Subject: Flow meter for cooling water lines

Hello,

We build and look after cooling circuits for production machines. Our fitters now put a flow sensor, a pressure gauge and a thermometer into every branch, which takes up pipe and gives three places to leak. We want one compact inline electromagnetic flow meter that also measures pressure and temperature, shows the readings at the pipe and sends them to the machine's controller. We need about 2,000 a year.

The branches carry water or water-glycol at -5 to 60 °C, with a conductivity of 50 µS/cm or more. Flow is 0.4 to 2.8 m³/h, and we want it within 2 % of reading from 1 m³/h up. Working pressure is 16 bar, tested at 24 bar.

The meter hangs between two pipe ends without a bracket. Our pipes end in union nuts with flat gaskets, so it needs a G3/4 male thread to ISO 228-1 at each end. It may be 170 mm long overall and 80 mm across the body, and may reach 75 mm below the pipe's axis with the plug in, loose cable aside. Keep it under 1.2 kg.

Power is 24 V DC, 3 W at most, through a four-pin M12 A-coded male connector to IEC 61076-2-101. We use IO-Link on some machines and 4 to 20 mA on others. The pipes are earthed and our 24 V supply is not, so there must be no direct current path between them.

The halls are wet and the pipes sweat, so we need IP67. People will press on the display (allow 100 N) and grab the cable plug (allow 300 N sideways at the end of the connector).

The maker should be an ordinary instrument firm, with machining, sheet metal, welding and electronics assembly, a calibration rig, and suppliers for castings, forgings, mouldings, extrusions, rubber, springs and plating.

Regards,
Plant Engineering

## Design

**A signal of a tenth of a millivolt**

The flow range sets the bore. At 2.8 m³/h a 15 mm bore runs at 4.4 m/s, and it leaves 4.4 mm of wall inside a G3/4 thread. At 0.4 m³/h the same bore gives only 0.63 m/s, and the voltage across the liquid is field × electrode distance × speed. The low end is the hard case.

A plain round tube is the simple choice. With 3 mm walls and thin adhesive beds its magnet gap would be 21.3 mm. I flatten the bore to 9 mm high over the middle 14.4 mm, with 10 mm ramps either side. The gap drops to 15.3 mm and the area from 177 to about 120 mm², so the liquid runs 1.47 times faster. Both effects help, and the round tube would give about half the signal for the same current. The price is 6.5 m/s in the throat at full flow and some pressure loss, which has to be measured.

Two coils of 600 turns at 150 mA give 180 ampere-turns. Over 15.3 mm that is 14.8 mT at best; I expect about 12 mT after fringing. Across 14.4 mm that makes 0.17 mV for each m/s at best. I count on 0.15 mV, or 0.14 mV at the lowest flow, which passes the throat at 0.92 m/s. The coils have about 10.3 ohms each (29 m of 0.25 mm wire), so they take 2 × 0.15² × 10.3 = 0.46 W of the 3 W allowed.

Field, electrodes and flow stand at right angles: coils above and below, electrodes level at the sides. Each coil sits on an 8 mm steel core riveted into a 14 × 16 mm pole shoe. Two bent steel yoke halves return the flux and also back up the electrodes. Copper shields cover the coils, because the electrode leads run across the magnet and would pick up its switching.

**A plastic tube that carries no pipe**

The tube must insulate the electrodes from each other. A lined stainless tube would carry pipe loads directly, but it needs a bonded liner through the flattened throat and an insulated passage for each electrode. A PEEK moulding gives throat, ramps, electrode bosses and keys in one piece. Its widest flat is 11.3 mm across and 2.9 mm thick at the ends of the throat, so at 24 bar it bends to 2.4 × 11.3² / (2 × 2.9²) = 18 MPa. PEEK yields at about 100, and at roughly 80 when 60 °C warm.

PEEK should not hold up a pipe, though. So the load path goes round it: 316L fitting, 304 end plate, 70 × 2 mm 304 shell, and out the same way. The tube only floats in a socket at each end, sealed by a radial FKM ring of 2 mm cord in a 1.5 mm gap. A wave spring at the inlet holds the whole sensor against the outlet fitting with 40 N. There is 0.4 mm free at each tube end, while PEEK outgrows steel by less than 0.1 mm over 40 K. Each fitting has a 27 mm hexagon, so the fitter holds the end that he is tightening and no torque crosses the meter.

Pressure pushes each electrode outward with 2.4 MPa on a 5.4 mm gland, or 55 N. An insulating retainer passes this to the yoke, which only the core screws hold; their grip has yet to be worked out.

Pressure and temperature are taken in the outlet fitting, 36 mm behind the electrodes, so that the thermowell's wake stays out of the measurement. The well is 3 mm thick and puts a Pt1000 on the pipe's axis. The pressure cell is sealed on its side, so its clamp puts no strain on the diaphragm.

**Housing and window**

Two flat boards stand on either side of the magnet, on moulded carriers keyed to the tube. The measuring board carries the display, and the power board is to keep the plant's 24 V behind an isolating barrier. Their corners reach 29.4 mm from the axis, and those of the display's frame 30.3 mm. With the window's brim and its bed outside that, the shell's bore comes to 66 mm.

I consider a housing with a screwed cover, which could be repaired. A ring of M3 threads outside that bore, with 1.5 mm of metal either side of each, comes to 66 + 2 × 6 = 78 mm. That just fits the 80 allowed, but it adds a gasket that ages in a wet hall. Welded end plates keep the body at 70 mm and need no gasket there. The meter is then exchanged whole if its inside fails.

The window could be glued on from outside, but warm air in a sealed housing would push it off. From 20 to 60 °C the pressure rises 0.14 bar, or 23 N on the 46 mm opening. So the polycarbonate window goes in from inside, and its brim laps about 4 mm under the shell on a 0.6 mm bed of elastic polyurethane. The pane ends flush with the shell.

A welded housing also needs a way out for water, or a leak inside would push the window at whoever reads the display. So a rubber plug, as on pressure gauges, closes a 12 mm hole in the shell's back. A bead of 0.3 mm behind the wall holds it against the warm air, and it should let go between 0.5 and 2 bar. At 2 bar the pane, 42 mm across and 1.8 mm thick, sees at most 1.24 × 0.2 × 21² / 1.8² = 34 MPa, and polycarbonate yields at about 60. Even a sensor port's whole 5 mm hole has only a sixth of the plug's area, so at 16 bar in the pipe the open housing stays near 0.5 bar. The fitter must leave 20 mm free behind the plug.

**Making 2,000 a year**

The shell is cut from standard tube, turned at its ends and milled for window, connector, relief plug and flow arrow. The end plates are laser blanks, turned for their steps. Fittings, connector stub, well, electrodes and cores are turned from bar; the fittings then have their hexagons milled, and the outlet its sensor ports. Yokes, shoes, shields and clamps are laser-cut sheet, and the soft steel is annealed after working, then zinc plated. Tube, bobbins, retainers, carriers, display frame and window have shapes that pay for moulds at this volume; they need draft, even walls and cored holes. The tube's channel and the bobbins' flanges are drawn with taper; the other mouldings aren't yet. The coils are machine wound, the boards surface mounted, and the window's bed is injected and cured in place. The relief plug is moulded by the rubber supplier.

I buy the display, pressure cell, Pt1000, M12 insert, cordset, wave spring, O-rings, solder pins, screws and wave washers.

**An order that closes from the inlet**

The stub is welded to the empty shell, the M12 insert pressed in from inside and the window bonded. Separately, the tube gets its electrodes, retainers, poles, yoke, shields and carriers. The wide yoke holes let each half be set against its retainer before the core screws are tightened. The outlet fitting takes its end plate, ring, cell and well, then the sensor, boards and display. The spring goes on, the shell slides over from the inlet side, and its supply lead is plugged in at the open end. The inlet end closes the meter in a fixture. There it is run at 24 bar, and only then are the two closing seams welded. When they have cooled, the relief plug is pressed in from outside. Calibration follows over IO-Link.

**Against the brief**

- Length 170 mm: met, 154 mm.
- Body 80 mm: met, 70 mm.
- Reach below the axis 75 mm: met, 68 mm with the plug screwed home. Pulling it off takes about 9 mm more room.
- Mass 1.2 kg: met by estimate, about 1.06 kg, of which shell and plates are 0.5 kg. To be weighed.
- G3/4 and M12 interfaces: met.
- Hung without a bracket: met, the meter's own 10 N passes from thread to thread through steel. Even with 300 N on the plug, 310 N × 154 mm / 4 bends the thread's relief to 11 MPa, and 316L yields at about 200.
- Flow range: 0.14 mV at 0.4 m³/h; to be tested. The 2 % is also to be tested, on the calibration rig.
- Conductivity: at 50 µS/cm an electrode sees about 1 / (2 × 0.005 S/m × 0.003 m) = 33 kohm. Against the 22 Mohm planned at the input that loses 0.2 %; to be tested.
- 16 bar working, 24 bar test: to be tested. The tube's stress allows it, but the yoke halves hold the electrodes' thrust by friction under the core screws, so every meter is run at 24 bar before it is sealed. If a half slips later or a ring leaks, a housing without relief fills to line pressure, and 1.6 MPa on the window's 1,660 mm² is 2.7 kN towards whoever reads the display. The relief plug must open long before that, out of the back; its 0.5 to 2 bar are to be tested, cold, warm and aged.
- Liquid at -5 to 60 °C: the tube has room to grow; the display in a hot housing is to be tested. Water-glycol meets only 316L, PEEK and FKM; the FKM grade is to be checked against its inhibitors.
- 3 W: about 2.1 W estimated, to be tested.
- IO-Link and 4 to 20 mA: each has its own pin, 4 and 2; to be tested. IO-Link can carry all three readings, 4 to 20 mA only one, and the buyer has yet to say which.
- No direct current path to the pipe: not shown yet, as both boards are drawn bare. The isolation has to be laid out, then proved by a voltage test.
- IP67: to be tested. The joints are welds, the window's bed, the insert's ring and the relief plug, whose rubber ages.
- 100 N on the window: to be tested. Under a 12 mm thumb the pane sees about 25 MPa as a clamped disc, and 40 if its soft bed lets the edge turn. The push pulls the brim off its bed, with 100 N / 600 mm² = 0.17 MPa on average and more when the thumb is near the edge.
- 300 N on the connector: 52 MPa in the stub's neck, where 304 yields at about 210. The shell thins to 1 mm at the spot face, so this joint is to be worked out and tested.

The weak spots are my own trades: a housing that cannot be opened, the throat's pressure loss, and a magnet whose position depends on epoxy and careful setting. All three stay open: I must ask the buyer whether he will exchange whole meters and what pressure loss he can spare, and the magnet needs a setting gauge.

design.py (build123d, millimetres) builds the pieces and their assembly, and ends with product, the parts list, where each made piece names the folder of its shop programs. Its other words: bodies: what moves as one, the first standing still; joins: how the copies of a body hold; joints: a tree, each at 0 in the pose drawn; flexible: thin and springy; couples: gears, screws, belts and cables; order: each copy with the way it comes from, and how far; show: about six seconds of the product at work; stands: false if it is held, hung or bolted down; mounted: what a wall, door or bench holds; comes_out: pulls right out; in_place: wound, tied or threaded where it sits; yearly: how many are made in a year; spec: the ratings, loads, sizes and flows of such a product; harnesses: wires and cables with their ends, holds and runs, cut to length. Part 1 of 2:

FILE: design.py
"""Compact inline electromagnetic flow meter, G3/4, with pressure and temperature sensors.

The liquid runs along x, the electrodes lie along y and the field stands along z.
2 x 600 turns at 150 mA drive about 12 mT across the pole gap: 0.15 mV for each m/s in the throat.
Supply, 4 to 20 mA output and IO-Link are isolated from the measuring circuit, which the pipe earths.
"""
from math import cos, radians, sin, tan

from build123d import *


# Housing
AXIS_Z = 68
SHELL_R, SHELL_WALL, SHELL_L = 35, 2, 88  # tube DN 65 to EN 10357, whose bore is 66.7 at most
SHELL_IN = SHELL_R - SHELL_WALL
SEAM, RIM_T, RIM_ROUND = 0.4, 3, 1
BEAD_W, LINE_W, LINE_DEPTH, LIP_W, LIP_H, LAND = 1.3, 0.5, 0.2, 1.3, 0.5, 0.2  # the band beside each seam, and the weld lip round each collar
ARROW_L, ARROW_HEAD, ARROW_W, ARROW_DEPTH = 20, (5, 2.5), 1.5, 0.4  # flow arrow on the back
VENT_X, VENT_Y, VENT_D, VENT_FLANGE, VENT_BEAD = 25, 34, 12, 15, 0.3  # relief plug in the back, beside the arrow, on a spot face
STEP_D, STEP_T = 67, 2  # locating step of the end plates
PLATE_X = SHELL_L / 2 - STEP_T
PLAY, MOULD_PLAY = 0.1, 0.3  # slip fits of machined and of moulded pieces, on the diameter
LEAD_IN, WASHER_T = 0.4, 0.5  # chamfers that pass a seal, and wave washers
DRAFT, ROOT_R = tan(radians(0.6)), 0.5  # taper and inside corners of mouldings

# Fittings, measured from the shoulder behind the end plate
PIPE_D, PIPE_PITCH, PIPE_L = 26.44, 1.814, 12  # G3/4 A to ISO 228-1, for a flat gasket
TIP, BORE, RELIEF_D, TIP_CHAMFER = 35, 15, 23.8, 1.3
COLLAR_D, HEX_AF, HEX_D, HEX_FROM, HEX_TO, HEX_CHAMFER = 32, 27, 31, 6, 20, 1.5
INLET_HEX_TURN, OUTLET_HEX_TURN = 20, 45  # from the top to the first corner
INNER_L, SHOULDER_D, SHOULDER_T, INLET_D = 19, 36, 3, 27  # inner ends
SOCKET_D, SOCKET_L, GROOVE_AT, GROOVE_W, GROOVE_D = 19.2, 7, 4.2, 2.7, 22  # tube socket with its O-ring groove
KEY_W, KEYWAY_W, KEY_TOP, KEY_SLOT = 3, 3.2, 11, 2  # only the outlet is keyed, so the inlet goes on at any angle
SPRING_D, SPRING_BORE, SPRING_T, SPRING_H = 28, 20.3, 0.3, 0.9  # 1.8 high when free, it holds the sensor against the outlet with 40 N

# Sensor ports in the outlet fitting
PORT_AT, PORT_FLAT, PORT_D, POCKET_H, POCKET_LEAD, RECESS_D, RECESS_H = -6, 14.5, 5, 4.2, 0.3, 8, 1.2
CELL_D, CELL_H, CELL_HEADER, CELL_GROOVE_D, CELL_GROOVE_W = 10, 4, 2, 7.7, 2  # sealed on its side, it floats under its clamp
WELL_D, WELL_ROOT_D, WELL_L, WELL_TIP, PROBE_D, PROBE_L = 3, 4, 17.5, 1, 1.8, 3  # the probe lies on the pipe's axis
CLAMP_W, CLAMP_L, CLAMP_T, CLAMP_EYE, CLAMP_HOLE, CLAMP_TAP = 11, 24, 2, 6, 2.9, 7
CLAMP_SCREWS = [(0, -8), (0, 8)]

# Measuring tube
TUBE_D, TUBE_WALL, THROAT_H, THROAT_L, RAMP_L, END_PLAY = 19, 3, 9, 14.4, 10, 0.4
SOCKET_X = PLATE_X - INNER_L
TUBE_END = SOCKET_X + SOCKET_L - END_PLAY
TUBE_FLAT = THROAT_H / 2 + TUBE_WALL
BOSS_D, BOSS_Y, GLAND_D, GLAND_L = 9, 11, 5.4, 2
ELECTRODE_D, ELECTRODE_L, HEAD_D, HEAD_T, TAIL_D, TAIL_L = 3, 3.8, 7, 1, 2, 5.5
RETAINER_D, RETAINER_T = 5, 1.5

# Magnet
IRON_T, CORNER_R, SHOE_L, SHOE_W, SHOE_BED = 1.5, 2, 14, 16, 0.15
CORE_D, CORE_L, CORE_PIN, RIVET_HEAD, CORE_TAP = 8, 11, 3, 4.4, 7.5
BOBBIN_D, BOBBIN_WALL, BARREL_D, COIL_D = 22, 1, 10.2, 21
BLOCK_X, BLOCK_W, BLOCK_T, START_SLOT = 14, 7, 3.2, 1  # terminal block on the outer flange
TAG_D, TAG_L, TAG_IN, TAG_XS = 1, 8, 3, (10, 12.5)  # pins for the winding's start and finish
BOBBIN_L, CORE_Z = CORE_L - MOULD_PLAY, TUBE_FLAT + SHOE_BED + IRON_T
TAG_Z = BOBBIN_L / 2 - BOBBIN_WALL + BLOCK_T / 2
YOKE_W, YOKE_LAP, YOKE_HOLE = 16, 6, 4  # the wide holes let each half be set against its retainer
YOKE_Y, YOKE_Z = BOSS_Y + HEAD_T + RETAINER_T, CORE_Z + CORE_L
SHIELD_T, SHIELD_R, SHIELD_X, SHIELD_W, SHIELD_H, SHIELD_HOLE = 0.3, 0.5, 14.5, 18, 12, 3.4
SHIELD_Z = YOKE_Z + 2 * IRON_T

# Boards and their carriers
BOARD_L, BOARD_W, BOARD_T, BOARD_Y, BOARD_HOLE = 70, 40, 1.6, 20, 2.6
POST_X, POST_Z, POST_D, POST_L, PILOT_D, PILOT_L = 20, 16, 4.8, 8.7, 1.75, 7.2
CARRIER_W, CARRIER_T, HUB_D, HUB_L = 30, 2, 26, 2 * (SOCKET_X - POST_X)
LINK_AT, SUPPLY_AT, COIL_PADS = (-30, 12), (-31, -11), [(2, 16.5), (-14.5, -1.8)]  # x and z of plugs and wire pads
ELECTRODE_PADS, CELL_PADS, PROBE_PADS, GROUND_PADS = [(32, 17.5), (28, 17.5)], (31, 12), (32.5, -17.5), (28, -17.5)  # soldered from the front, beside the display frame
LINK_NETS = {"+3V3": "red", "GND": "black", "VMON": "orange", "DRIVE_A": "yellow", "DRIVE_B": "green", "SENSE": "brown", "PWM": "white", "TX": "violet", "TX_EN": "grey", "RX": "blue"}
M12_NETS = {"+24V": "brown", "IOUT": "white", "0V": "blue", "CQ": "black"}  # IO-Link device to IEC 61131-9; without a master, pin 4 gives pulses
CELL_NETS = {"+3V3": "red", "P_PLUS": "yellow", "P_MINUS": "white", "GND": "black"}
CARRIER_SEAT = POST_X - HUB_L / 2
BOARD_SCREWS = [(i * POST_X, j * POST_Z) for i in (-1, 1) for j in (-1, 1)]

# Window: circles as they lie wrapped on the shell
OPENING_D, WINDOW_D = 46, 44.4
PANE_T, BRIM_D, BRIM_T, BOND, PIP_D = 1.8, 54, 1.2, 0.6, 1.5  # the brim laps 4 under the shell, and its pips set the bond's thickness
BRIM_R = SHELL_IN - BOND
DISPLAY_W, DISPLAY_H, DISPLAY_T, LEDGE, FLEX_W = 31.5, 33.7, 2, 3.2, 10  # it lies deep enough for the window's brim to slide past
FRAME_L, FRAME_FLOOR = 50, 1

# Connector: M12 x 1, A-coded, to IEC 61076-2-101; measured down from the shell's spot face
STUB_Z, STUB_L, STUB_FLANGE, FLANGE_T, STUB_SPIGOT, STUB_NECK, M12, M12_FROM = 34, 13.5, 16.5, 2, 1.6, 10.6, 12, 4
INSERT_D, INSERT_L, SEAL_L, INSERT_RIM, PIN_CIRCLE, BARB_D, BARB_L = 8.6, 4.5, 3, 10.1, 5, 9.5, 0.8  # the insert goes in from inside
PLUG_BORE, CODE_W, CODE_R, CODE_TO = 8.4, 1.2, 3.2, 11.5  # the stub's own coding key takes the plug's torque and clocks the insert
BARB = [(INSERT_RIM / 2, -BARB_L), (BARB_D / 2, -BARB_L), (INSERT_RIM / 2, -STUB_SPIGOT)]
PIN_PLACES = [tuple(place.position)[:2] for place in PolarLocations(PIN_CIRCLE / 2, 4, -45)]  # the coding key stands between pins 1 and 2
NUT_D, NUT_FROM, NUT_TO = 16.4, 6, 17.5
ELBOW, ARM_L, ARM_DROOP, CABLE_D = 25.5, 26.5, 6, 5.5

UP = (Align.CENTER, Align.CENTER, Align.MIN)
DOWN = (Align.CENTER, Align.CENTER, Align.MAX)


def half_section(*points):
    """A face of (radius, z) points, to revolve about z."""
    with BuildSketch(Plane.XZ) as section:
        Polygon(*points, align=None)
    return section.sketch


def wrapped_points(d, radius, count):
    """A circle wrapped on a cylinder along x, as seen from above."""
    turns = [radians(360 * k / count) for k in range(count)]
    return [(d / 2 * cos(t), radius * sin(d / 2 * sin(t) / radius)) for t in turns]


def wrapped_prism(d, radius=SHELL_R):
    with BuildPart() as prism:
        with BuildSketch():
            with BuildLine():
                Spline(*wrapped_points(d, radius, 24)[:13], tangents=[(0, 1), (0, -1)], tangent_scalars=[1, 1])
                mirror(about=Plane.XZ)
            make_face()
        extrude(amount=radius + 5)
    return prism.part


ARROW = [(-ARROW_L / 2, 0), *[(ARROW_L / 2 - ARROW_HEAD[0], side * ARROW_HEAD[1]) for side in (-1, 1)]]  # each stroke runs from here to the point


def make_shell():
    with BuildPart() as shell:
        Cylinder(SHELL_R, SHELL_L, rotation=(0, 90, 0))
        chamfer(shell.edges().filter_by(GeomType.CIRCLE), SEAM)
        Cylinder(SHELL_IN, SHELL_L, rotation=(0, 90, 0), mode=Mode.SUBTRACT)
        with GridLocations(SHELL_L, 0, 2, 1):
            Cylinder(STEP_D / 2, 2 * (STEP_T + 0.5), rotation=(0, 90, 0), mode=Mode.SUBTRACT)
        add(wrapped_prism(OPENING_D), rotation=(90, 0, 0), mode=Mode.SUBTRACT)
        with Locations((0, 0, -STUB_Z)):
            Cylinder((STUB_FLANGE + PLAY) / 2, 3, align=DOWN, mode=Mode.SUBTRACT)
            Cylinder(M12 / 2, 6, mode=Mode.SUBTRACT)
        with Locations(Plane((VENT_X, VENT_Y, 0), z_dir=(0, 1, 0))):
            Cylinder((VENT_FLANGE + PLAY) / 2, 3, align=UP, mode=Mode.SUBTRACT)
            Cylinder(VENT_D / 2, 6, mode=Mode.SUBTRACT)
        with BuildSketch(Plane.XZ.offset(-SHELL_R)):
            for x, z in ARROW:
                SlotCenterPoint(((x + ARROW_L / 2) / 2, z / 2), (x, z), ARROW_W)
        extrude(amount=ARROW_DEPTH, mode=Mode.SUBTRACT)
    return shell.part


def make_relief_plug():
    """If the housing fills, it blows out before the window does. Drawn as fitted, 0.06 over its hole; its neck is 12.3 thick when free."""
    neck, flange, bead = VENT_D / 2 + 0.03, VENT_FLANGE / 2, VENT_D / 2 + VENT_BEAD
    with BuildPart() as plug:
        revolve(half_section((0, 0.8), (neck - 1, 0.8), (flange, 0.4), (flange, 0), (neck, 0), (neck, -1.6),
                             (bead, -2), (neck - 0.5, -3), (0, -3)), Axis.Z)
    return plug.part


def make_end_plate():
    with BuildPart() as plate:
        with Locations((0, 0, STEP_T)):
            Cylinder(SHELL_R, RIM_T, align=UP)
        fillet(plate.edges().sort_by(Axis.Z)[-1], RIM_ROUND)
        chamfer(plate.edges().sort_by(Axis.Z)[0], SEAM)
        Cylinder((STEP_D - PLAY) / 2, STEP_T, align=UP)
        with BuildSketch(Plane.XY.offset(STEP_T + BEAD_W)):
            Circle(SHELL_R)
            Circle(SHELL_R - LINE_DEPTH, mode=Mode.SUBTRACT)
        extrude(amount=LINE_W, mode=Mode.SUBTRACT)
        with Locations((0, 0, STEP_T + RIM_T)):
            Cone(COLLAR_D / 2 + LIP_W, COLLAR_D / 2 + LAND, LIP_H, align=UP)
        Hole(COLLAR_D / 2)
        chamfer(plate.edges().group_by(Axis.Z)[0], SEAM)
    return plate.part


def fitting(inner_d, inner_l, hex_turn):
    pipe, relief, collar, socket = PIPE_D / 2, RELIEF_D / 2, (COLLAR_D - PLAY) / 2, SOCKET_D / 2
    with BuildPart() as body:
        revolve(half_section((0, 0), (collar, 0), (collar, HEX_FROM - 0.5), (HEX_D / 2, HEX_FROM), (HEX_D / 2, HEX_TO - HEX_CHAMFER),
                             (pipe, HEX_TO), (relief, HEX_TO), (relief, TIP - PIPE_L), (pipe, TIP - PIPE_L + TIP_CHAMFER),
                             (pipe, TIP - TIP_CHAMFER), (relief, TIP), (0, TIP)), Axis.Z)
        with BuildSketch(Plane.XY.offset(HEX_FROM)):
            Circle(SHOULDER_D / 2)
            RegularPolygon(HEX_AF / 2, 6, major_radius=False, rotation=hex_turn, mode=Mode.SUBTRACT)
        extrude(amount=HEX_TO - HEX_FROM, mode=Mode.SUBTRACT)
        Cylinder(SHOULDER_D / 2, SHOULDER_T, align=DOWN)
        Cylinder(inner_d / 2, inner_l, align=DOWN)
        revolve(half_section((0, -inner_l), (socket + 0.5, -inner_l), (socket, 1 - inner_l), (socket, SOCKET_L - INNER_L),
                             (BORE / 2, SOCKET_L - INNER_L), (BORE / 2, TIP - 0.5), (BORE / 2 + 0.5, TIP), (0, TIP)), Axis.Z, mode=Mode.SUBTRACT)
        with Locations((0, 0, GROOVE_AT - INNER_L)):
            Cylinder(GROOVE_D / 2, GROOVE_W, mode=Mode.SUBTRACT)
    return body.part


def make_inlet_fitting():
    return fitting(INLET_D, INNER_L - SPRING_H, INLET_HEX_TURN)


PORTS = [Plane((side * PORT_FLAT, 0, PORT_AT), x_dir=(0, 0, 1), z_dir=(side, 0, 0)).location for side in (1, -1)]


def make_outlet_fitting():
    pocket = (CELL_D + PLAY) / 2
    with BuildPart() as outlet:
        add(fitting(SHOULDER_D, INNER_L, OUTLET_HEX_TURN))
        with Locations((SHOULDER_D / 2, 0, -INNER_L)):
            Box(SHOULDER_D, KEYWAY_W, KEY_SLOT, align=UP, mode=Mode.SUBTRACT)
        with Locations(*PORTS):
            with Locations((-INNER_L / 2 - PORT_AT, 0)):
                Box(INNER_L + 2 * SEAM, SHOULDER_D, 5, align=UP, mode=Mode.SUBTRACT)
            Cylinder(pocket, POCKET_H, align=DOWN, mode=Mode.SUBTRACT)
            Cone(pocket, pocket + POCKET_LEAD, POCKET_LEAD / tan(radians(30)), align=DOWN, mode=Mode.SUBTRACT)
            Cylinder(RECESS_D / 2, POCKET_H + RECESS_H, align=DOWN, mode=Mode.SUBTRACT)
            Hole(PORT_D / 2, PORT_FLAT)
            with Locations(*CLAMP_SCREWS):
                Hole(2.5 / 2, CLAMP_TAP)
    return outlet.part


def coding_key(play=0):
    with BuildPart() as key:
        with Locations((CODE_R - play, 0, SEAL_L - play)):
            Box(INSERT_D / 2 - CODE_R + play, CODE_W + 2 * play, CODE_TO - SEAL_L + 2 * play, align=(Align.MIN, Align.CENTER, Align.MIN))
    return key.part


def make_connector_stub():
    neck, flange, spigot, seat, bore = STUB_NECK / 2, STUB_FLANGE / 2, (M12 - PLAY) / 2, INSERT_D / 2, PLUG_BORE / 2
    with BuildPart() as stub:
        revolve(half_section((spigot, -STUB_SPIGOT), (spigot, 0), (flange, 0), (flange, FLANGE_T), (neck, FLANGE_T),
                             (neck, M12_FROM), (M12 / 2, M12_FROM), (M12 / 2, STUB_L - 0.7), (neck, STUB_L),
                             (seat + 0.3, STUB_L), (bore, STUB_L - 0.8), (bore, SEAL_L), (seat, SEAL_L), (seat, 0.6), (seat + 0.2, 0), (INSERT_RIM / 2, 0), *BARB), Axis.Z)
        fillet(stub.edges().filter_by(GeomType.CIRCLE).group_by(SortBy.RADIUS)[-1].sort_by(Axis.Z)[-1], RIM_ROUND)
        add(coding_key())
    return stub.part


def curved_pane(outline, inner, outer):
    with BuildPart() as pane:
        Cylinder(outer, SHELL_L, rotation=(0, 90, 0))
        Cylinder(inner, SHELL_L, rotation=(0, 90, 0), mode=Mode.SUBTRACT)
        add(outline, mode=Mode.INTERSECT)
    return pane.part


def window_pips():
    with BuildPart() as pips:
        with Locations(*wrapped_points(BRIM_D - 2 * PIP_D, BRIM_R, 8)[1::2]):
            Cylinder(PIP_D / 2, SHELL_R, align=UP)
    return pips.part


def make_window():
    """It goes in from inside, so that the housing's warm air presses it onto its bond."""
    with BuildPart() as window:
        add(curved_pane(wrapped_prism(BRIM_D, BRIM_R), BRIM_R - BRIM_T, BRIM_R))
        add(curved_pane(wrapped_prism(WINDOW_D), BRIM_R - BOND, SHELL_R))
        add(curved_pane(window_pips(), BRIM_R - BOND, SHELL_IN))
        add(curved_pane(wrapped_prism(WINDOW_D - 2 * BRIM_T), BOARD_Y, SHELL_R - PANE_T), mode=Mode.SUBTRACT)
    return window.part


def make_window_gasket():
    """Black glazing adhesive, cured in place: it beds the brim and fills the joint round the pane."""
    with BuildPart() as gasket:
        add(curved_pane(wrapped_prism(BRIM_D - MOULD_PLAY, BRIM_R), BRIM_R, SHELL_IN))
        add(curved_pane(wrapped_prism(OPENING_D), SHELL_IN - PLAY, SHELL_R))
        add([wrapped_prism(WINDOW_D), window_pips()], mode=Mode.SUBTRACT)
    return gasket.part


def throat_flats(height, slope=0):
    """What the flattened throat and its ramps take off a round tube, above and below."""
    start, end, top = THROAT_L / 2, THROAT_L / 2 + RAMP_L, height + (BORE - THROAT_H) / 2
    with BuildPart() as flats:
        with BuildSketch(Plane.XZ):
            Polygon((0, height), (start, height + slope * start), (end, top), (0, top + 5), (-end, top), (-start, height + slope * start), align=None)
        extrude(amount=TUBE_D, both=True)
        mirror(about=Plane.XY)
    return flats.part


def tube_channel():
    with BuildPart() as channel:  # it tapers from both ends to the electrodes
        revolve(half_section((0, -TUBE_END), (BORE / 2, -TUBE_END), (BORE / 2 - DRAFT * TUBE_END, 0), (BORE / 2, TUBE_END), (0, TUBE_END)).rotate(Axis.Y, 90), Axis.X)
        add(throat_flats(THROAT_H / 2, DRAFT), mode=Mode.SUBTRACT)
    return channel.part


def make_measuring_tube():
    with BuildPart() as tube:
        Cylinder(TUBE_D / 2, 2 * TUBE_END, rotation=(0, 90, 0))
        chamfer(tube.edges().filter_by(GeomType.CIRCLE), 1, LEAD_IN, reference=tube.faces().filter_by(GeomType.CYLINDER)[0])
        Cylinder(BORE / 2 + TUBE_WALL, 2 * CARRIER_SEAT, rotation=(0, 90, 0))
        add(throat_flats(TUBE_FLAT), mode=Mode.SUBTRACT)
        with GridLocations(2 * CARRIER_SEAT - 1.5, 0, 2, 1):  # ribs that seat the carriers
            Cylinder(TUBE_D / 2 + 1.5, 1.5, rotation=(0, 90, 0))
        key_from = CARRIER_SEAT - 1.5
        with BuildSketch(Plane.XY.offset(BORE / 2)):
            for side, key_to in ((-1, SOCKET_X - END_PLAY), (1, SOCKET_X + KEY_SLOT - MOULD_PLAY)):
                with Locations((side * (key_from + key_to) / 2, 0)):
                    Rectangle(key_to - key_from, KEY_W)
        extrude(amount=KEY_TOP - BORE / 2)
        Cylinder(BOSS_D / 2, 2 * BOSS_Y, rotation=(90, 0, 0))
        fillet(tube.edges(Select.NEW), LEAD_IN)
        with Locations(Plane.XZ.offset(BOSS_Y), Plane.ZX.offset(BOSS_Y)):
            CounterBoreHole(ELECTRODE_D / 2 + PLAY, GLAND_D / 2, GLAND_L, BOSS_Y)
        add(tube_channel(), mode=Mode.SUBTRACT)
    return tube.part


def make_electrode():
    with BuildPart() as electrode:
        Cylinder(ELECTRODE_D / 2, ELECTRODE_L, align=DOWN)
        chamfer(electrode.edges().sort_by(Axis.Z)[0], 0.3)
        Cylinder(HEAD_D / 2, HEAD_T, align=UP)
        Cylinder(TAIL_D / 2, HEAD_T + TAIL_L, align=UP)
    return electrode.part


def make_electrode_retainer():
    with BuildPart() as retainer:
        Cylinder(BOSS_D / 2, RETAINER_T, align=UP)
        Cylinder(RETAINER_D / 2 - MOULD_PLAY, RETAINER_T + IRON_T + 0.5, align=UP)
        Hole(TAIL_D / 2 + PLAY)
    return retainer.part


def make_pole_shoe():
    with BuildPart() as shoe:
        with BuildSketch():
            RectangleRounded(SHOE_L, SHOE_W, CORNER_R)
        extrude(amount=IRON_T)
        with Locations(Plane.YX):
            CounterSinkHole(CORE_PIN / 2, RIVET_HEAD / 2, counter_sink_angle=90)
    return shoe.part


def make_core():
    with BuildPart() as core:
        Cylinder(CORE_PIN / 2, IRON_T, align=DOWN)
        with Locations((0, 0, -IRON_T)):  # riveted flush in the shoe
            Cone(RIVET_HEAD / 2, CORE_PIN / 2, (RIVET_HEAD - CORE_PIN) / 2, align=UP)
        Cylinder(CORE_D / 2, CORE_L, align=UP)
        with Locations((0, 0, CORE_L)):
            Hole(3 / 2, CORE_TAP)
    return core.part


TAGS = [Plane((x, BLOCK_W / 2 - TAG_IN, TAG_Z), z_dir=(0, 1, 0)).location for x in TAG_XS]


def make_bobbin():
    bore, barrel, rim, wall, half = BARREL_D / 2 - BOBBIN_WALL, BARREL_D / 2, BOBBIN_D / 2, BOBBIN_WALL, BOBBIN_L / 2
    with BuildPart() as bobbin:
        revolve(half_section((bore, 0), (barrel, 0), (barrel, half - wall), (rim, half - wall + 0.1), (rim, half), (bore + 0.1, half)), Axis.Z)
        fillet(bobbin.edges().filter_by(GeomType.CIRCLE).group_by(Axis.Z)[1], ROOT_R)
        mirror(about=Plane.XY)
        block_from = YOKE_W / 2 + MOULD_PLAY  # the yoke's edge clocks the block
        with Locations((block_from, 0, TAG_Z)):
            Box(BLOCK_X - block_from, BLOCK_W, BLOCK_T, align=(Align.MIN, Align.CENTER, Align.CENTER))
        with Locations(*TAGS):
            Cylinder((TAG_D - PLAY) / 2, TAG_IN, align=UP, mode=Mode.SUBTRACT)
        with Locations((barrel + ROOT_R + PLAY, 0, half)):  # the start wire leaves by this slot, clear of the layers
            Box(START_SLOT, rim, 2 * wall, align=(Align.MIN, Align.MIN, Align.MAX), mode=Mode.SUBTRACT)
    return bobbin.part


def make_coil():
    with BuildPart() as coil:
        Cylinder(COIL_D / 2, BOBBIN_L - 2 * BOBBIN_WALL)
        Hole(BARREL_D / 2)
        fillet(coil.edges().filter_by(GeomType.CIRCLE), ROOT_R)
    return coil.part


def make_yoke_half():
    """One leg lies on a core, the other laps over the second half."""
    low = -YOKE_Z - IRON_T
    with BuildPart() as yoke:
        with BuildSketch(Plane.YZ):
            with BuildLine():
                FilletPolyline((YOKE_LAP, YOKE_Z), (-YOKE_Y, YOKE_Z), (-YOKE_Y, low), (YOKE_LAP, low), radius=IRON_T)
                offset(amount=IRON_T, side=Side.RIGHT)
            make_face()
        extrude(amount=YOKE_W / 2, both=True)
        Hole(YOKE_HOLE / 2)
        with Locations(Plane.XZ):
            Hole(RETAINER_D / 2)
    return yoke.part


def make_coil_shield():
    with BuildPart() as shield:
        with BuildSketch(Plane.XZ):
            with BuildLine():
                FilletPolyline((SHIELD_X, -SHIELD_H), (SHIELD_X, 0), (-SHIELD_X, 0), (-SHIELD_X, -SHIELD_H), radius=SHIELD_R)
                offset(amount=SHIELD_T, side=Side.RIGHT)
            make_face()
        extrude(amount=SHIELD_W / 2, both=True)
        Hole(SHIELD_HOLE / 2)
    return shield.part


def make_thermowell():
    with BuildPart() as well:
        Cylinder(WELL_D / 2, WELL_L, align=DOWN)
        chamfer(well.edges().sort_by(Axis.Z)[0], 0.5)
        Cylinder(WELL_ROOT_D / 2, PORT_FLAT - BORE / 2, align=DOWN)
        Cylinder(CELL_D / 2, POCKET_H, align=DOWN)
        Hole(PROBE_D / 2, WELL_L - WELL_TIP)
    return well.part


def make_sensor_clamp():
    with BuildPart() as clamp:
        with BuildSketch():
            RectangleRounded(CLAMP_W, CLAMP_L, CORNER_R)
        extrude(amount=CLAMP_T)
        Hole(CLAMP_EYE / 2)
        with Locations(*CLAMP_SCREWS):
            Hole(CLAMP_HOLE / 2)
    return clamp.part


def make_carrier():
    with BuildPart() as carrier:
        with BuildSketch():
            RectangleRounded(2 * POST_Z + CARRIER_T, CARRIER_W, 1)
        extrude(amount=CARRIER_T / 2, both=True)
        Cylinder(HUB_D / 2, HUB_L)
        fillet(carrier.edges(Select.NEW).filter_by(GeomType.CIRCLE), ROOT_R)
        Hole((TUBE_D + MOULD_PLAY) / 2)
        Box(KEY_TOP + MOULD_PLAY, KEYWAY_W, HUB_L, align=(Align.MIN, Align.CENTER, Align.CENTER), mode=Mode.SUBTRACT)
        with Locations(*[Plane((i * POST_Z, j * BOARD_Y, 0), z_dir=(0, j, 0)) for i in (-1, 1) for j in (-1, 1)]):
            Cylinder(POST_D / 2, POST_L, align=DOWN)
            Hole(PILOT_D / 2, PILOT_L)
    return carrier.part


def bare_board():
    with BuildPart() as board:
        with BuildSketch():
            RectangleRounded(BOARD_L, BOARD_W, CORNER_R)
        extrude(amount=BOARD_T)
        with Locations(*BOARD_SCREWS):
            Hole(BOARD_HOLE / 2)
    return board.part


def make_measuring_board():
    return bare_board()


def make_power_board():
    return bare_board()


def make_display_frame():
    edge, top = BOARD_W / 2, FRAME_FLOOR + DISPLAY_T
    with BuildPart() as frame:
        with BuildSketch(Plane.YZ):  # bevelled, so that the window's brim slides past
            Polygon((edge, 0), (edge, 0.6), (edge - 2.4, top), (2.4 - edge, top), (-edge, 0.6), (-edge, 0), align=None)
        extrude(amount=FRAME_L / 2, both=True)
        with Locations((0, 0, FRAME_FLOOR)):
            Box(DISPLAY_W + MOULD_PLAY, DISPLAY_H + MOULD_PLAY, top, align=UP, mode=Mode.SUBTRACT)
        with BuildSketch(Plane.XY.offset(FRAME_FLOOR)):  # room for the screw heads
            with GridLocations(2 * POST_X, BOARD_W, 2, 2):
                SlotCenterToCenter(BOARD_W - 2 * POST_Z, 5, rotation=90)
        extrude(amount=top, mode=Mode.SUBTRACT)
        with Locations((0, -edge)):  # way for the flex tail
            Box(FLEX_W + 2, 21, 2 * top, mode=Mode.SUBTRACT)
        with Locations(*BOARD_SCREWS):
            Hole(BOARD_HOLE / 2)
    return frame.part


def make_display():
    with BuildPart() as display:
        Box(DISPLAY_W, DISPLAY_H, DISPLAY_T, align=UP)
        with Locations((0, (LEDGE - DISPLAY_H) / 2, DISPLAY_T)):
            Box(DISPLAY_W, LEDGE, 0.6, align=DOWN, mode=Mode.SUBTRACT)
    return display.part


def make_display_tail():
    """It leaves the driver ledge and folds under the display, onto the board's pads."""
    edge, top, low = -DISPLAY_H / 2, DISPLAY_T - 0.6, 0.15 - FRAME_FLOOR
    with BuildPart() as tail:
        with BuildSketch(Plane.YZ):
            with BuildLine():
                FilletPolyline((edge + 1.5, top), (edge - 1.8, top), (edge - 1.8, low), (edge + 5, low), radius=1)
                offset(amount=0.15, side=Side.RIGHT)
            make_face()
        extrude(amount=FLEX_W / 2, both=True)
    return tail.part


def make_pressure_cell():
    with BuildPart() as cell:
        Cylinder(CELL_D / 2, CELL_H, align=DOWN)
        Cylinder(CLAMP_EYE / 2 - 0.5, CELL_HEADER, align=UP)
        with BuildSketch(Plane.XY.offset(-CELL_H / 2)):  # O-ring groove
            Circle(CELL_D)
            Circle(CELL_GROOVE_D / 2, mode=Mode.SUBTRACT)
        extrude(amount=CELL_GROOVE_W / 2, both=True, mode=Mode.SUBTRACT)
    return cell.part


def make_temperature_probe():
    return Cylinder((PROBE_D - PLAY) / 2, PROBE_L, align=UP)


def make_coil_pin():
    return Cylinder(TAG_D / 2, TAG_L, align=UP)


def make_m12_insert():
    with BuildPart() as insert:
        Cylinder((PLUG_BORE - PLAY) / 2, INSERT_L, align=UP)
        Cylinder((INSERT_D - PLAY) / 2, SEAL_L - PLAY, align=UP)
        Cylinder((INSERT_RIM - PLAY) / 2, STUB_SPIGOT, align=DOWN)
        revolve(half_section(*BARB), Axis.Z, mode=Mode.SUBTRACT)  # the bite of the stub's barb
        with BuildSketch(Plane.XY.offset(SEAL_L / 2)):  # O-ring groove
            Circle(INSERT_D)
            Circle(7 / 2, mode=Mode.SUBTRACT)
        extrude(amount=0.7, both=True, mode=Mode.SUBTRACT)
        add(coding_key(PLAY / 2), mode=Mode.SUBTRACT)
        with Locations(*PIN_PLACES):
            Hole(0.5)
    return insert.part


def make_m12_pin():
    with BuildPart() as pin:
        with Locations((0, 0, -STUB_SPIGOT)):
            Cylinder(0.5, STUB_SPIGOT + INSERT_L + 6, align=UP)
        chamfer(pin.edges().sort_by(Axis.Z)[-1], 0.25)
    return pin.part


def make_coupling_nut():
    with BuildPart() as nut:
        revolve(half_section((M12 / 2, NUT_FROM), (6.9, NUT_FROM), (7.3, NUT_FROM + 0.4), (7.3, NUT_FROM + 2.2), (NUT_D / 2, NUT_FROM + 2.8),
                             (NUT_D / 2, NUT_TO - 0.7), (NUT_D / 2 - 0.7, NUT_TO), (4.6, NUT_TO), (4.6, STUB_L + 2), (M12 / 2, STUB_L + 2)), Axis.Z)
        with BuildSketch(Plane.XY.offset(NUT_FROM)):
            with PolarLocations(NUT_D / 2, 24):
                Rectangle(0.8, 0.8, rotation=45)
        extrude(amount=NUT_TO - NUT_FROM - 2, mode=Mode.SUBTRACT)
    return nut.part


ARM = Location((0, 0, ELBOW), (0, 90 - ARM_DROOP, 0))


def make_angled_plug():
    with BuildPart() as plug:
        revolve(half_section((0, INSERT_L + 0.5), (4.1, INSERT_L + 0.5), (4.1, STUB_L), (5.4, STUB_L), (5.4, STUB_L + 2), (4.5, STUB_L + 2),
                             (4.5, NUT_TO + 0.2), (6, NUT_TO + 0.2), (6, NUT_TO + 1.2), (7, NUT_TO + 1.2), (7.5, NUT_TO + 1.8), (7, ELBOW + 8), (0, ELBOW + 8)), Axis.Z)
        with Locations(ARM * Pos(X=-5.6)):  # flat back, with a rib along it
            Box(10, 20, 20, align=(Align.MAX, Align.CENTER, Align.CENTER), mode=Mode.SUBTRACT)
            Box(1.2, 3, 12)
        with BuildSketch(Plane(ARM)):
            RectangleRounded(12.4, 12.4, 4)
        extrude(amount=14)
        with Locations(ARM):
            Cone(5.6, 5, ARM_L, align=UP)
            with Locations((0, -6.2, 9.3), (0, 6.2, 9.3)):  # label panels
                Box(4, 0.8, 8, mode=Mode.SUBTRACT)
        with BuildSketch(Plane(ARM).offset(ARM_L)):  # notched ring of the strain relief
            Circle(5.8)
            with PolarLocations(5.8, 4):
                Rectangle(1, 1.5, mode=Mode.SUBTRACT)
        extrude(amount=-4)
        with Locations((0, 0, INSERT_L)):
            with Locations(*PIN_PLACES):
                Cylinder(0.5, 7, align=UP, mode=Mode.SUBTRACT)
        add(coding_key(PLAY / 2), mode=Mode.SUBTRACT)
    return plug.part


def make_o_ring(bore, cord):
    return Torus((bore + cord) / 2, cord / 2)


def make_wave_washer(bore, d):
    with BuildPart() as washer:
        Cylinder(d / 2, WASHER_T, align=UP)
        Hole(bore / 2)
    return washer.part


def make_wave_spring():
    wave, turns = (SPRING_H - SPRING_T) / 2, [radians(10 * k) for k in range(36)]
    rims = [Edge.make_spline([(d / 2 * cos(t), d / 2 * sin(t), wave + wave * cos(3 * t)) for t in turns], periodic=True) for d in (SPRING_BORE, SPRING_D)]
    with BuildPart() as spring:
        extrude(Face.make_surface_from_curves(*rims), amount=SPRING_T, dir=(0, 0, 1))
    return spring.part


def make_pan_screw(d, length, head_d, head_h):
    with BuildPart() as screw:
        Cylinder(head_d / 2, head_h, align=UP)
        fillet(screw.edges().sort_by(Axis.Z)[-1], head_h / 2)
        Cylinder(d / 2, length, align=DOWN)
        with BuildSketch(Plane.XY.offset(head_h)):
            Rectangle(d, d / 5)
            Rectangle(d / 5, d)
        extrude(amount=-head_h / 2, mode=Mode.SUBTRACT)
    return screw.part

if __name__ == "__main__":
    centre = Location((0, 0, AXIS_Z))
    ends = [centre * Plane((side * PLATE_X, 0, 0), x_dir=(0, 0, 1), z_dir=(side, 0, 0)).location for side in (-1, 1)]
    top, front, bottom, back = (centre * Rot(X=turn) for turn in (0, 90, 180, 270))
    poles, sides, ports = (top, bottom), (front, back), [ends[1] * port for port in PORTS]
    socket, board_face = bottom * Pos(Z=STUB_Z), Pos(Z=BOARD_Y + BOARD_T)
    spools = [pole * Pos(Z=CORE_Z + BOBBIN_L / 2) for pole in (top, bottom * Rot(Z=180))]
    screen = front * board_face * Pos(Z=FRAME_FLOOR)
    end_plate, electrode, retainer, carrier, clamp = make_end_plate(), make_electrode(), make_electrode_retainer(), make_carrier(), make_sensor_clamp()
    shoe, core, bobbin, coil, yoke, shield = make_pole_shoe(), make_core(), make_bobbin(), make_coil(), make_yoke_half(), make_coil_shield()
    tube_ring, electrode_ring, pin, coil_pin = make_o_ring(19, 2), make_o_ring(3, 1.5), make_m12_pin(), make_coil_pin()
    core_screw, clamp_screw, board_screw = make_pan_screw(3, 8, 5.6, 2.4), make_pan_screw(2.5, 6, 5, 2.1), make_pan_screw(2.2, 8, 4.2, 1.8)
    core_washer, clamp_washer = make_wave_washer(3.2, 7), make_wave_washer(2.7, 6)
    assembly = Compound(children=[
        centre * make_shell(),  # Shell-1
        *[end * end_plate for end in ends],  # End plate
        ends[0] * make_inlet_fitting(),  # Inlet fitting-1
        ends[1] * make_outlet_fitting(),  # Outlet fitting-1
        front * make_window_gasket(),  # Window gasket-1
        front * make_window(),  # Window-1
        back * Pos(VENT_X, 0, VENT_Y) * make_relief_plug(),  # Relief plug-1
        centre * make_measuring_tube(),  # Measuring tube-1
        *[end * Pos(Z=GROOVE_AT - INNER_L) * tube_ring for end in ends],  # Tube O-ring
        *[side * Pos(Z=BOSS_Y) * electrode for side in sides],  # Electrode
        *[side * Pos(Z=BOSS_Y - GLAND_L / 2) * electrode_ring for side in sides],  # Electrode O-ring
        *[side * Pos(Z=BOSS_Y + HEAD_T) * retainer for side in sides],  # Electrode retainer
        *[pole * Pos(Z=TUBE_FLAT + SHOE_BED) * shoe for pole in poles],  # Pole shoe
        *[pole * Pos(Z=CORE_Z) * core for pole in poles],  # Core
        *[spool * bobbin for spool in spools],  # Bobbin
        *[spool * tag * coil_pin for spool in spools for tag in TAGS],  # Coil pin
        *[spool * coil for spool in spools],  # Coil
        *[pole * yoke for pole in poles],  # Yoke half
        *[pole * Pos(Z=SHIELD_Z) * shield for pole in poles],  # Coil shield
        *[pole * Pos(Z=SHIELD_Z + SHIELD_T) * core_washer for pole in poles],  # Core washer
        *[pole * Pos(Z=SHIELD_Z + SHIELD_T + WASHER_T) * core_screw for pole in poles],  # Core screw
        ports[0] * Pos(Z=-CELL_H / 2) * make_o_ring(7.5, 1.5),  # Cell O-ring-1
        ports[1] * Pos(Z=-POCKET_H - RECESS_H / 2) * make_o_ring(5, 1.5),  # Sensor O-ring-1
        ports[0] * make_pressure_cell(),  # Pressure cell-1
        ports[1] * make_thermowell(),  # Thermowell-1
        ports[1] * Pos(Z=WELL_TIP - WELL_L) * make_temperature_probe(),  # Temperature probe-1
        *[port * clamp for port in ports],  # Sensor clamp
        *[port * Pos(*at, CLAMP_T) * clamp_washer for port in ports for at in CLAMP_SCREWS],  # Clamp washer
        *[port * Pos(*at, CLAMP_T + WASHER_T) * clamp_screw for port in ports for at in CLAMP_SCREWS],  # Clamp screw
        *[end * Pos(Z=POST_X - PLATE_X) * carrier for end in ends],  # Carrier
        ends[0] * Pos(Z=-INNER_L) * make_wave_spring(),  # Wave spring-1
        front * board_face * Rot(X=180) * make_measuring_board(),  # Measuring board-1
        back * Pos(Z=BOARD_Y) * make_power_board(),  # Power board-1
        front * board_face * make_display_frame(),  # Display frame-1
        screen * make_display(),  # Display-1
        screen * make_display_tail(),  # Display tail-1
        *[face * Pos(*at) * board_screw for face in (screen, back * board_face) for at in BOARD_SCREWS],  # Board screw
        socket * make_connector_stub(),  # Connector stub-1
        socket * make_m12_insert(),  # M12 insert-1
        *[socket * Pos(*at) * pin for at in PIN_PLACES],  # M12 pin
        socket * Pos(Z=SEAL_L / 2) * make_o_ring(7, 1),  # Insert O-ring-1
        socket * make_coupling_nut(),  # Coupling nut-1
        socket * make_angled_plug(),  # Angled plug-1
    ])


def made(name, material, finish, **more):
    return {name: {"folder": name.lower().replace(" ", "_"), "material": material, "finish": finish, **more}}


def thread(male, d, pitch, start, end):
    return [{"male": male, "d": d, "pitch": pitch, "from": [0, 0, start], "to": [0, 0, end]}]


def put(way, travel, *copies):
    return {"put": list(copies), "from": way, "travel": travel}


def group(name, first, *steps):
    return {"group": name, "steps": [{"put": [first]}, *steps]}


def at(x, y, z):
    """A point measured from the middle of the bore."""
    return [x, y, z + AXIS_Z]


def pads(board, ref):
    return {"board": f"{board} board-1", "ref": ref, "out": BACK if board == "Measuring" else FRONT}


def lead(name, after, start, end, run, nets, size="AWG30 PTFE", amps=0.1):
    """Wires that run side by side, pin to like pin."""
    return {"name": name, "after": after, "ends": {"a": start, "b": end}, "runs": [["a", *run, "b"]],
            "wires": [[net, f"a.{n}", f"b.{n}", f"{size} {colour}", amps] for n, (net, colour) in enumerate(nets.items(), 1)]}


LEFT, RIGHT, FRONT, BACK, ABOVE, BELOW = [-1, 0, 0], [1, 0, 0], [0, -1, 0], [0, 1, 0], [0, 0, 1], [0, 0, -1]
PIPE_THREAD = thread(True, PIPE_D, PIPE_PITCH, TIP - PIPE_L, TIP)
FKM = {"material": "rubber FKM", "finish": "black rubber"}
TFT = "TFT display 1.54 inch, 240 x 240, SPI, LED backlight, 3.3 V 0.15 W"
INSERT = "M12 A male insert, 4 pins, with leads, 4 A"
CORDSET = "M12 A angled female cordset, 4 x 0.34 PUR, IP67"
PINS = [f"M12 pin-{n}" for n in range(1, 5)]
WIRED, TAIL_Y, SHIELD_TOP, PORT_X = "Board screw-1", BOSS_Y + HEAD_T + TAIL_L - 0.7, SHIELD_Z + SHIELD_T, PLATE_X + PORT_AT
CABLE_OUT = [cos(radians(ARM_DROOP)), 0, -sin(radians(ARM_DROOP))]
TAG_TIP, TAG_HEIGHT, FLOOR = BLOCK_W / 2 - TAG_IN + TAG_L, CORE_Z + BOBBIN_L / 2 + TAG_Z, 1.2 - SHELL_IN


def coil_lead(name, n, side, ref, nets, length):
    """From the start and finish pins of a bobbin, side by side, through the power board."""
    pins = {end: {"on": f"Coil pin-{2 * n - 1 + k}", "by": "solder", "at": at(side * x, TAG_TIP, side * TAG_HEIGHT), "out": BACK, "after": f"Coil-{n}"}
            for k, (end, x) in enumerate(zip(("start", "finish"), TAG_XS))}
    return {"name": name, "after": WIRED, "ends": {**pins, "board": pads("Power", ref)},
            "runs": [[end, length, "board"] for end in pins],
            "wires": [[net, f"{end}.1", f"board.{k}", f"AWG30 PTFE {colour}", 0.15] for k, (net, end, colour) in enumerate(zip(nets, pins, ("red", "blue")), 1)]}


def electrode_lead(name, n, side, ref):
    """Both are equally long and lie alike over the magnet; the screen ends at the tail and is earthed on the board, where a brush varnishes the joints."""
    return {"name": name, "after": WIRED,
            "ends": {"tail": {"on": f"Electrode-{n}", "by": "weld", "at": at(0, side * TAIL_Y, TAIL_D / 2), "out": ABOVE, "after": "Carrier-2"}, "board": pads("Measuring", ref)},
            "holds": {"yoke": {"by": "glue", "on": f"Yoke half-{n}", "at": at(0, side * (YOKE_Y + IRON_T + 0.6), 13), "along": ABOVE, "after": "Carrier-2"},
                      "shield": {"by": "glue", "on": "Coil shield-1", "at": at(10, side * 4, SHIELD_TOP + 0.6), "along": RIGHT, "after": "Carrier-2"}},
            "runs": [["tail", 10, "yoke", 28, at(0, side * 12, 24), "shield", 34, at(ELECTRODE_PADS[n - 1][0], -5, 23), "board"]],
            "cables": [{"kind": "micro coax", "d": 0.81, "from": "tail", "to": "board", "amps": 0.001}]}


HARNESSES = [
    # the two windings are alike and face each other: the current enters the upper at its start and the lower at its finish, so that their fields add
    coil_lead("Upper coil", 1, 1, "J3", ("COIL_A", "COIL_MID"), 21),
    coil_lead("Lower coil", 2, -1, "J4", ("COIL_B", "COIL_MID"), 27),
    electrode_lead("Front electrode", 1, -1, "J2"),
    electrode_lead("Rear electrode", 2, 1, "J7"),
    {"name": "Ground", "after": WIRED,  # each ring lies under a washer and lifts it and its screw by 0.8
     "ends": {"fitting": {"on": "Clamp screw-3", "by": "ring M2.5", "at": at(PORT_X, CLAMP_SCREWS[1][1], -PORT_FLAT - CLAMP_T), "out": [-0.7, -0.7, 0], "row": BELOW},
              "yoke": {"on": "Core screw-2", "by": "ring M3", "at": at(0, 0, -SHIELD_TOP), "out": RIGHT, "row": BELOW}, "board": pads("Measuring", "J5")},
     "runs": [["fitting", 24, "board"], ["yoke", 33, at(POST_X + 2, -3, -22), "board"]],
     "wires": [["GND", "yoke.1", "board.1", "AWG28 PTFE green", 0.01], ["GND", "fitting.1", "board.2", "AWG28 PTFE green", 0.1]]},
    lead("Pressure", WIRED, {"on": "Pressure cell-1", "by": "lead", "at": at(PORT_X, 0, PORT_FLAT + CELL_HEADER), "out": ABOVE, "row": RIGHT, "pitch": 1},
         pads("Measuring", "J3"), [30, at(35, -7, 23)], CELL_NETS, amps=0.001),
    lead("Temperature", WIRED, {"on": "Temperature probe-1", "by": "lead", "at": at(PORT_X, 0, WELL_L - WELL_TIP - PROBE_L - PORT_FLAT), "out": BELOW, "row": RIGHT, "pitch": 0.8},
         pads("Measuring", "J4"), [40, at(PORT_X, 0, -PORT_FLAT - CLAMP_T), at(34, -7, -22)], {"RTD": "red", "GND": "white"}, amps=0.001),
    lead("Link", WIRED, pads("Power", "J2"), pads("Measuring", "J1"), [40, at(LINK_AT[0], 0, 21)], LINK_NETS),
    {**lead("Supply", "@insert", {"on": "M12 insert-1", "by": "lead", "at": at(0, 0, STUB_SPIGOT - STUB_Z), "out": ABOVE,
                                  "pins": {str(n): at(x, -y, STUB_SPIGOT - STUB_Z) for n, (x, y) in enumerate(PIN_PLACES, 1)}},
            {**pads("Power", "J1"), "out": LEFT, "after": "@housing"}, [19, "inner", 15, "outer", 35, at(-39, 19, -19)], M12_NETS, "AWG28 PTFE", 0.2),
     # laid in the empty shell, it ends at the open mouth and is plugged there in sight
     "holds": {name: {"by": "tape", "on": "Shell-1", "at": at(x, -FLOOR * sin(turn), FLOOR * cos(turn)), "along": along}
               for name, x, turn, along in (("inner", -16, 0, LEFT), ("outer", -29, radians(10), [-1, 1, 0.2]))}},
    {"name": "Cordset",
     "ends": {"plug": {"on": "Angled plug-1", "by": "mould", "at": at(ARM_L * CABLE_OUT[0], 0, ARM_L * CABLE_OUT[2] - STUB_Z - ELBOW), "out": CABLE_OUT},
              "plant": {"by": "open", "body": "plug", "at": at(61, 0, -90), "out": [-0.5, 0, 1]}},
     "runs": [["plug", 48, "plant"]],
     "cables": [{"kind": "4x0.34 PUR cable", "d": CABLE_D, "from": "plug", "to": "plant",
                 "cores": [[net, str(n), str(n), colour, 0.1] for n, (net, colour) in enumerate(M12_NETS.items(), 1)]}]},
]

product = {
    "name": "Inline electromagnetic flow meter",
    "yearly": 2000,
    "pieces": {
        **made("Shell", "stainless steel 304", "stainless steel"),
        **made("End plate", "stainless steel 304", "stainless steel"),
        **made("Inlet fitting", "stainless steel 316L", "stainless steel", threads=PIPE_THREAD),
        **made("Outlet fitting", "stainless steel 316L", "stainless steel", threads=PIPE_THREAD),
        **made("Connector stub", "stainless steel 304", "stainless steel", threads=thread(True, M12, 1, M12_FROM, STUB_L)),
        **made("Window gasket", "cast polyurethane", "black rubber"),  # an elastic grade, on primer
        **made("Window", "PC", "clear"),
        **made("Relief plug", **FKM, flexible=True),
        **made("Measuring tube", "PEEK", "#b9a789 plastic"),
        **made("Electrode", "stainless steel 316L", "stainless steel"),
        **made("Electrode retainer", "PA6-GF30", "black plastic"),
        **made("Pole shoe", "steel DC01", "zinc steel"),
        **made("Core", "mild steel S235", "zinc steel", set=True),
        **made("Bobbin", "PA6-GF30", "black plastic"),
        **made("Coil", "copper winding", "copper"),
        **made("Yoke half", "steel DC01", "zinc steel"),
        **made("Coil shield", "copper", "copper"),
        **made("Thermowell", "stainless steel 316L", "stainless steel"),
        **made("Sensor clamp", "stainless steel 304", "stainless steel"),
        **made("Carrier", "PA6-GF30", "black plastic"),
        **made("Measuring board", "FR4", "green plastic"),
        **made("Power board", "FR4", "green plastic"),
        **made("Display frame", "PA6-GF30", "#555a66 plastic"),
        "Display": {"bought": TFT, "material": "glass", "finish": "#0d1830 plastic", "grams": 5},
        "Display tail": {"bought": TFT, "material": "polyimide", "finish": "#a08c90 plastic", "grams": 0.1},
        "Pressure cell": {"bought": "piezoresistive pressure sensor 10 x 4, 25 bar absolute, 316L diaphragm, O-ring groove in its side, 5 kohm bridge, with leads", "material": "stainless steel 316L", "finish": "stainless steel", "grams": 2.5},
        "Temperature probe": {"bought": "Pt1000 thin-film temperature sensor 1.7 x 3, class A, with leads", "material": "ceramic", "finish": "white plastic", "grams": 0.02},
        "M12 insert": {"bought": INSERT, "material": "pa66", "finish": "black plastic", "grams": 0.3},
        "M12 pin": {"bought": INSERT, "material": "brass, gold plated", "finish": "gold", "grams": 0.08},
        "Coupling nut": {"bought": CORDSET, "material": "brass, nickel plated", "finish": "nickel", "grams": 9, "threads": thread(False, M12, 1, NUT_FROM, STUB_L + 2)},
        "Angled plug": {"bought": CORDSET, "material": "polyurethane", "finish": "black plastic", "grams": 8},
        "Coil pin": {"bought": "knurled solder pin 1 x 8, tinned", "material": "phosphor bronze", "finish": "tin", "grams": 0.06},
        "Wave spring": {"bought": "wave spring washer 20 x 28 x 0.3, for 20 mm shaft, 40 N", "material": "stainless steel 301", "finish": "stainless steel", "grams": 0.7, "flexible": True},
        "Tube O-ring": {"bought": "ORING 19x2", **FKM},
        "Cell O-ring": {"bought": "ORING 7.5x1.5", **FKM},
        "Electrode O-ring": {"bought": "ORING 3x1.5", **FKM},
        "Sensor O-ring": {"bought": "ORING 5x1.5", **FKM},
        "Insert O-ring": {"bought": "ORING 7x1", **FKM},
        "Core screw": {"bought": "ISO7045 M3x8", "finish": "stainless steel"},
        "Clamp screw": {"bought": "ISO7045 M2.5x6", "finish": "stainless steel"},
        "Core washer": {"bought": "DIN137 M3", "finish": "stainless steel"},
        "Clamp washer": {"bought": "DIN137 M2.5", "finish": "stainless steel"},
        "Board screw": {"bought": "TAPPING 2.2x8"},
    },
    "bodies": {"meter": [], "nut": ["Coupling nut-1"], "plug": ["Angled plug-1"]},
    "joints": [
        {"name": "nut", "type": "screw", "on": "meter", "moves": "nut", "at": at(0, 0, -STUB_Z), "axis": BELOW, "pitch": 1, "range": [0, 360 * (STUB_L - NUT_FROM)], "comes_out": True},
        {"name": "plug", "type": "slide", "on": "meter", "moves": "plug", "at": at(0, 0, -STUB_Z), "axis": BELOW, "range": [0, STUB_L - NUT_FROM], "comes_out": True},
    ],
    "couples": [{"follows": "plug", "drive": "nut", "ratio": 1 / 360, "between": ["Angled plug-1", "Coupling nut-1"]}],  # the captive nut draws the plug in; a hand pulls it out
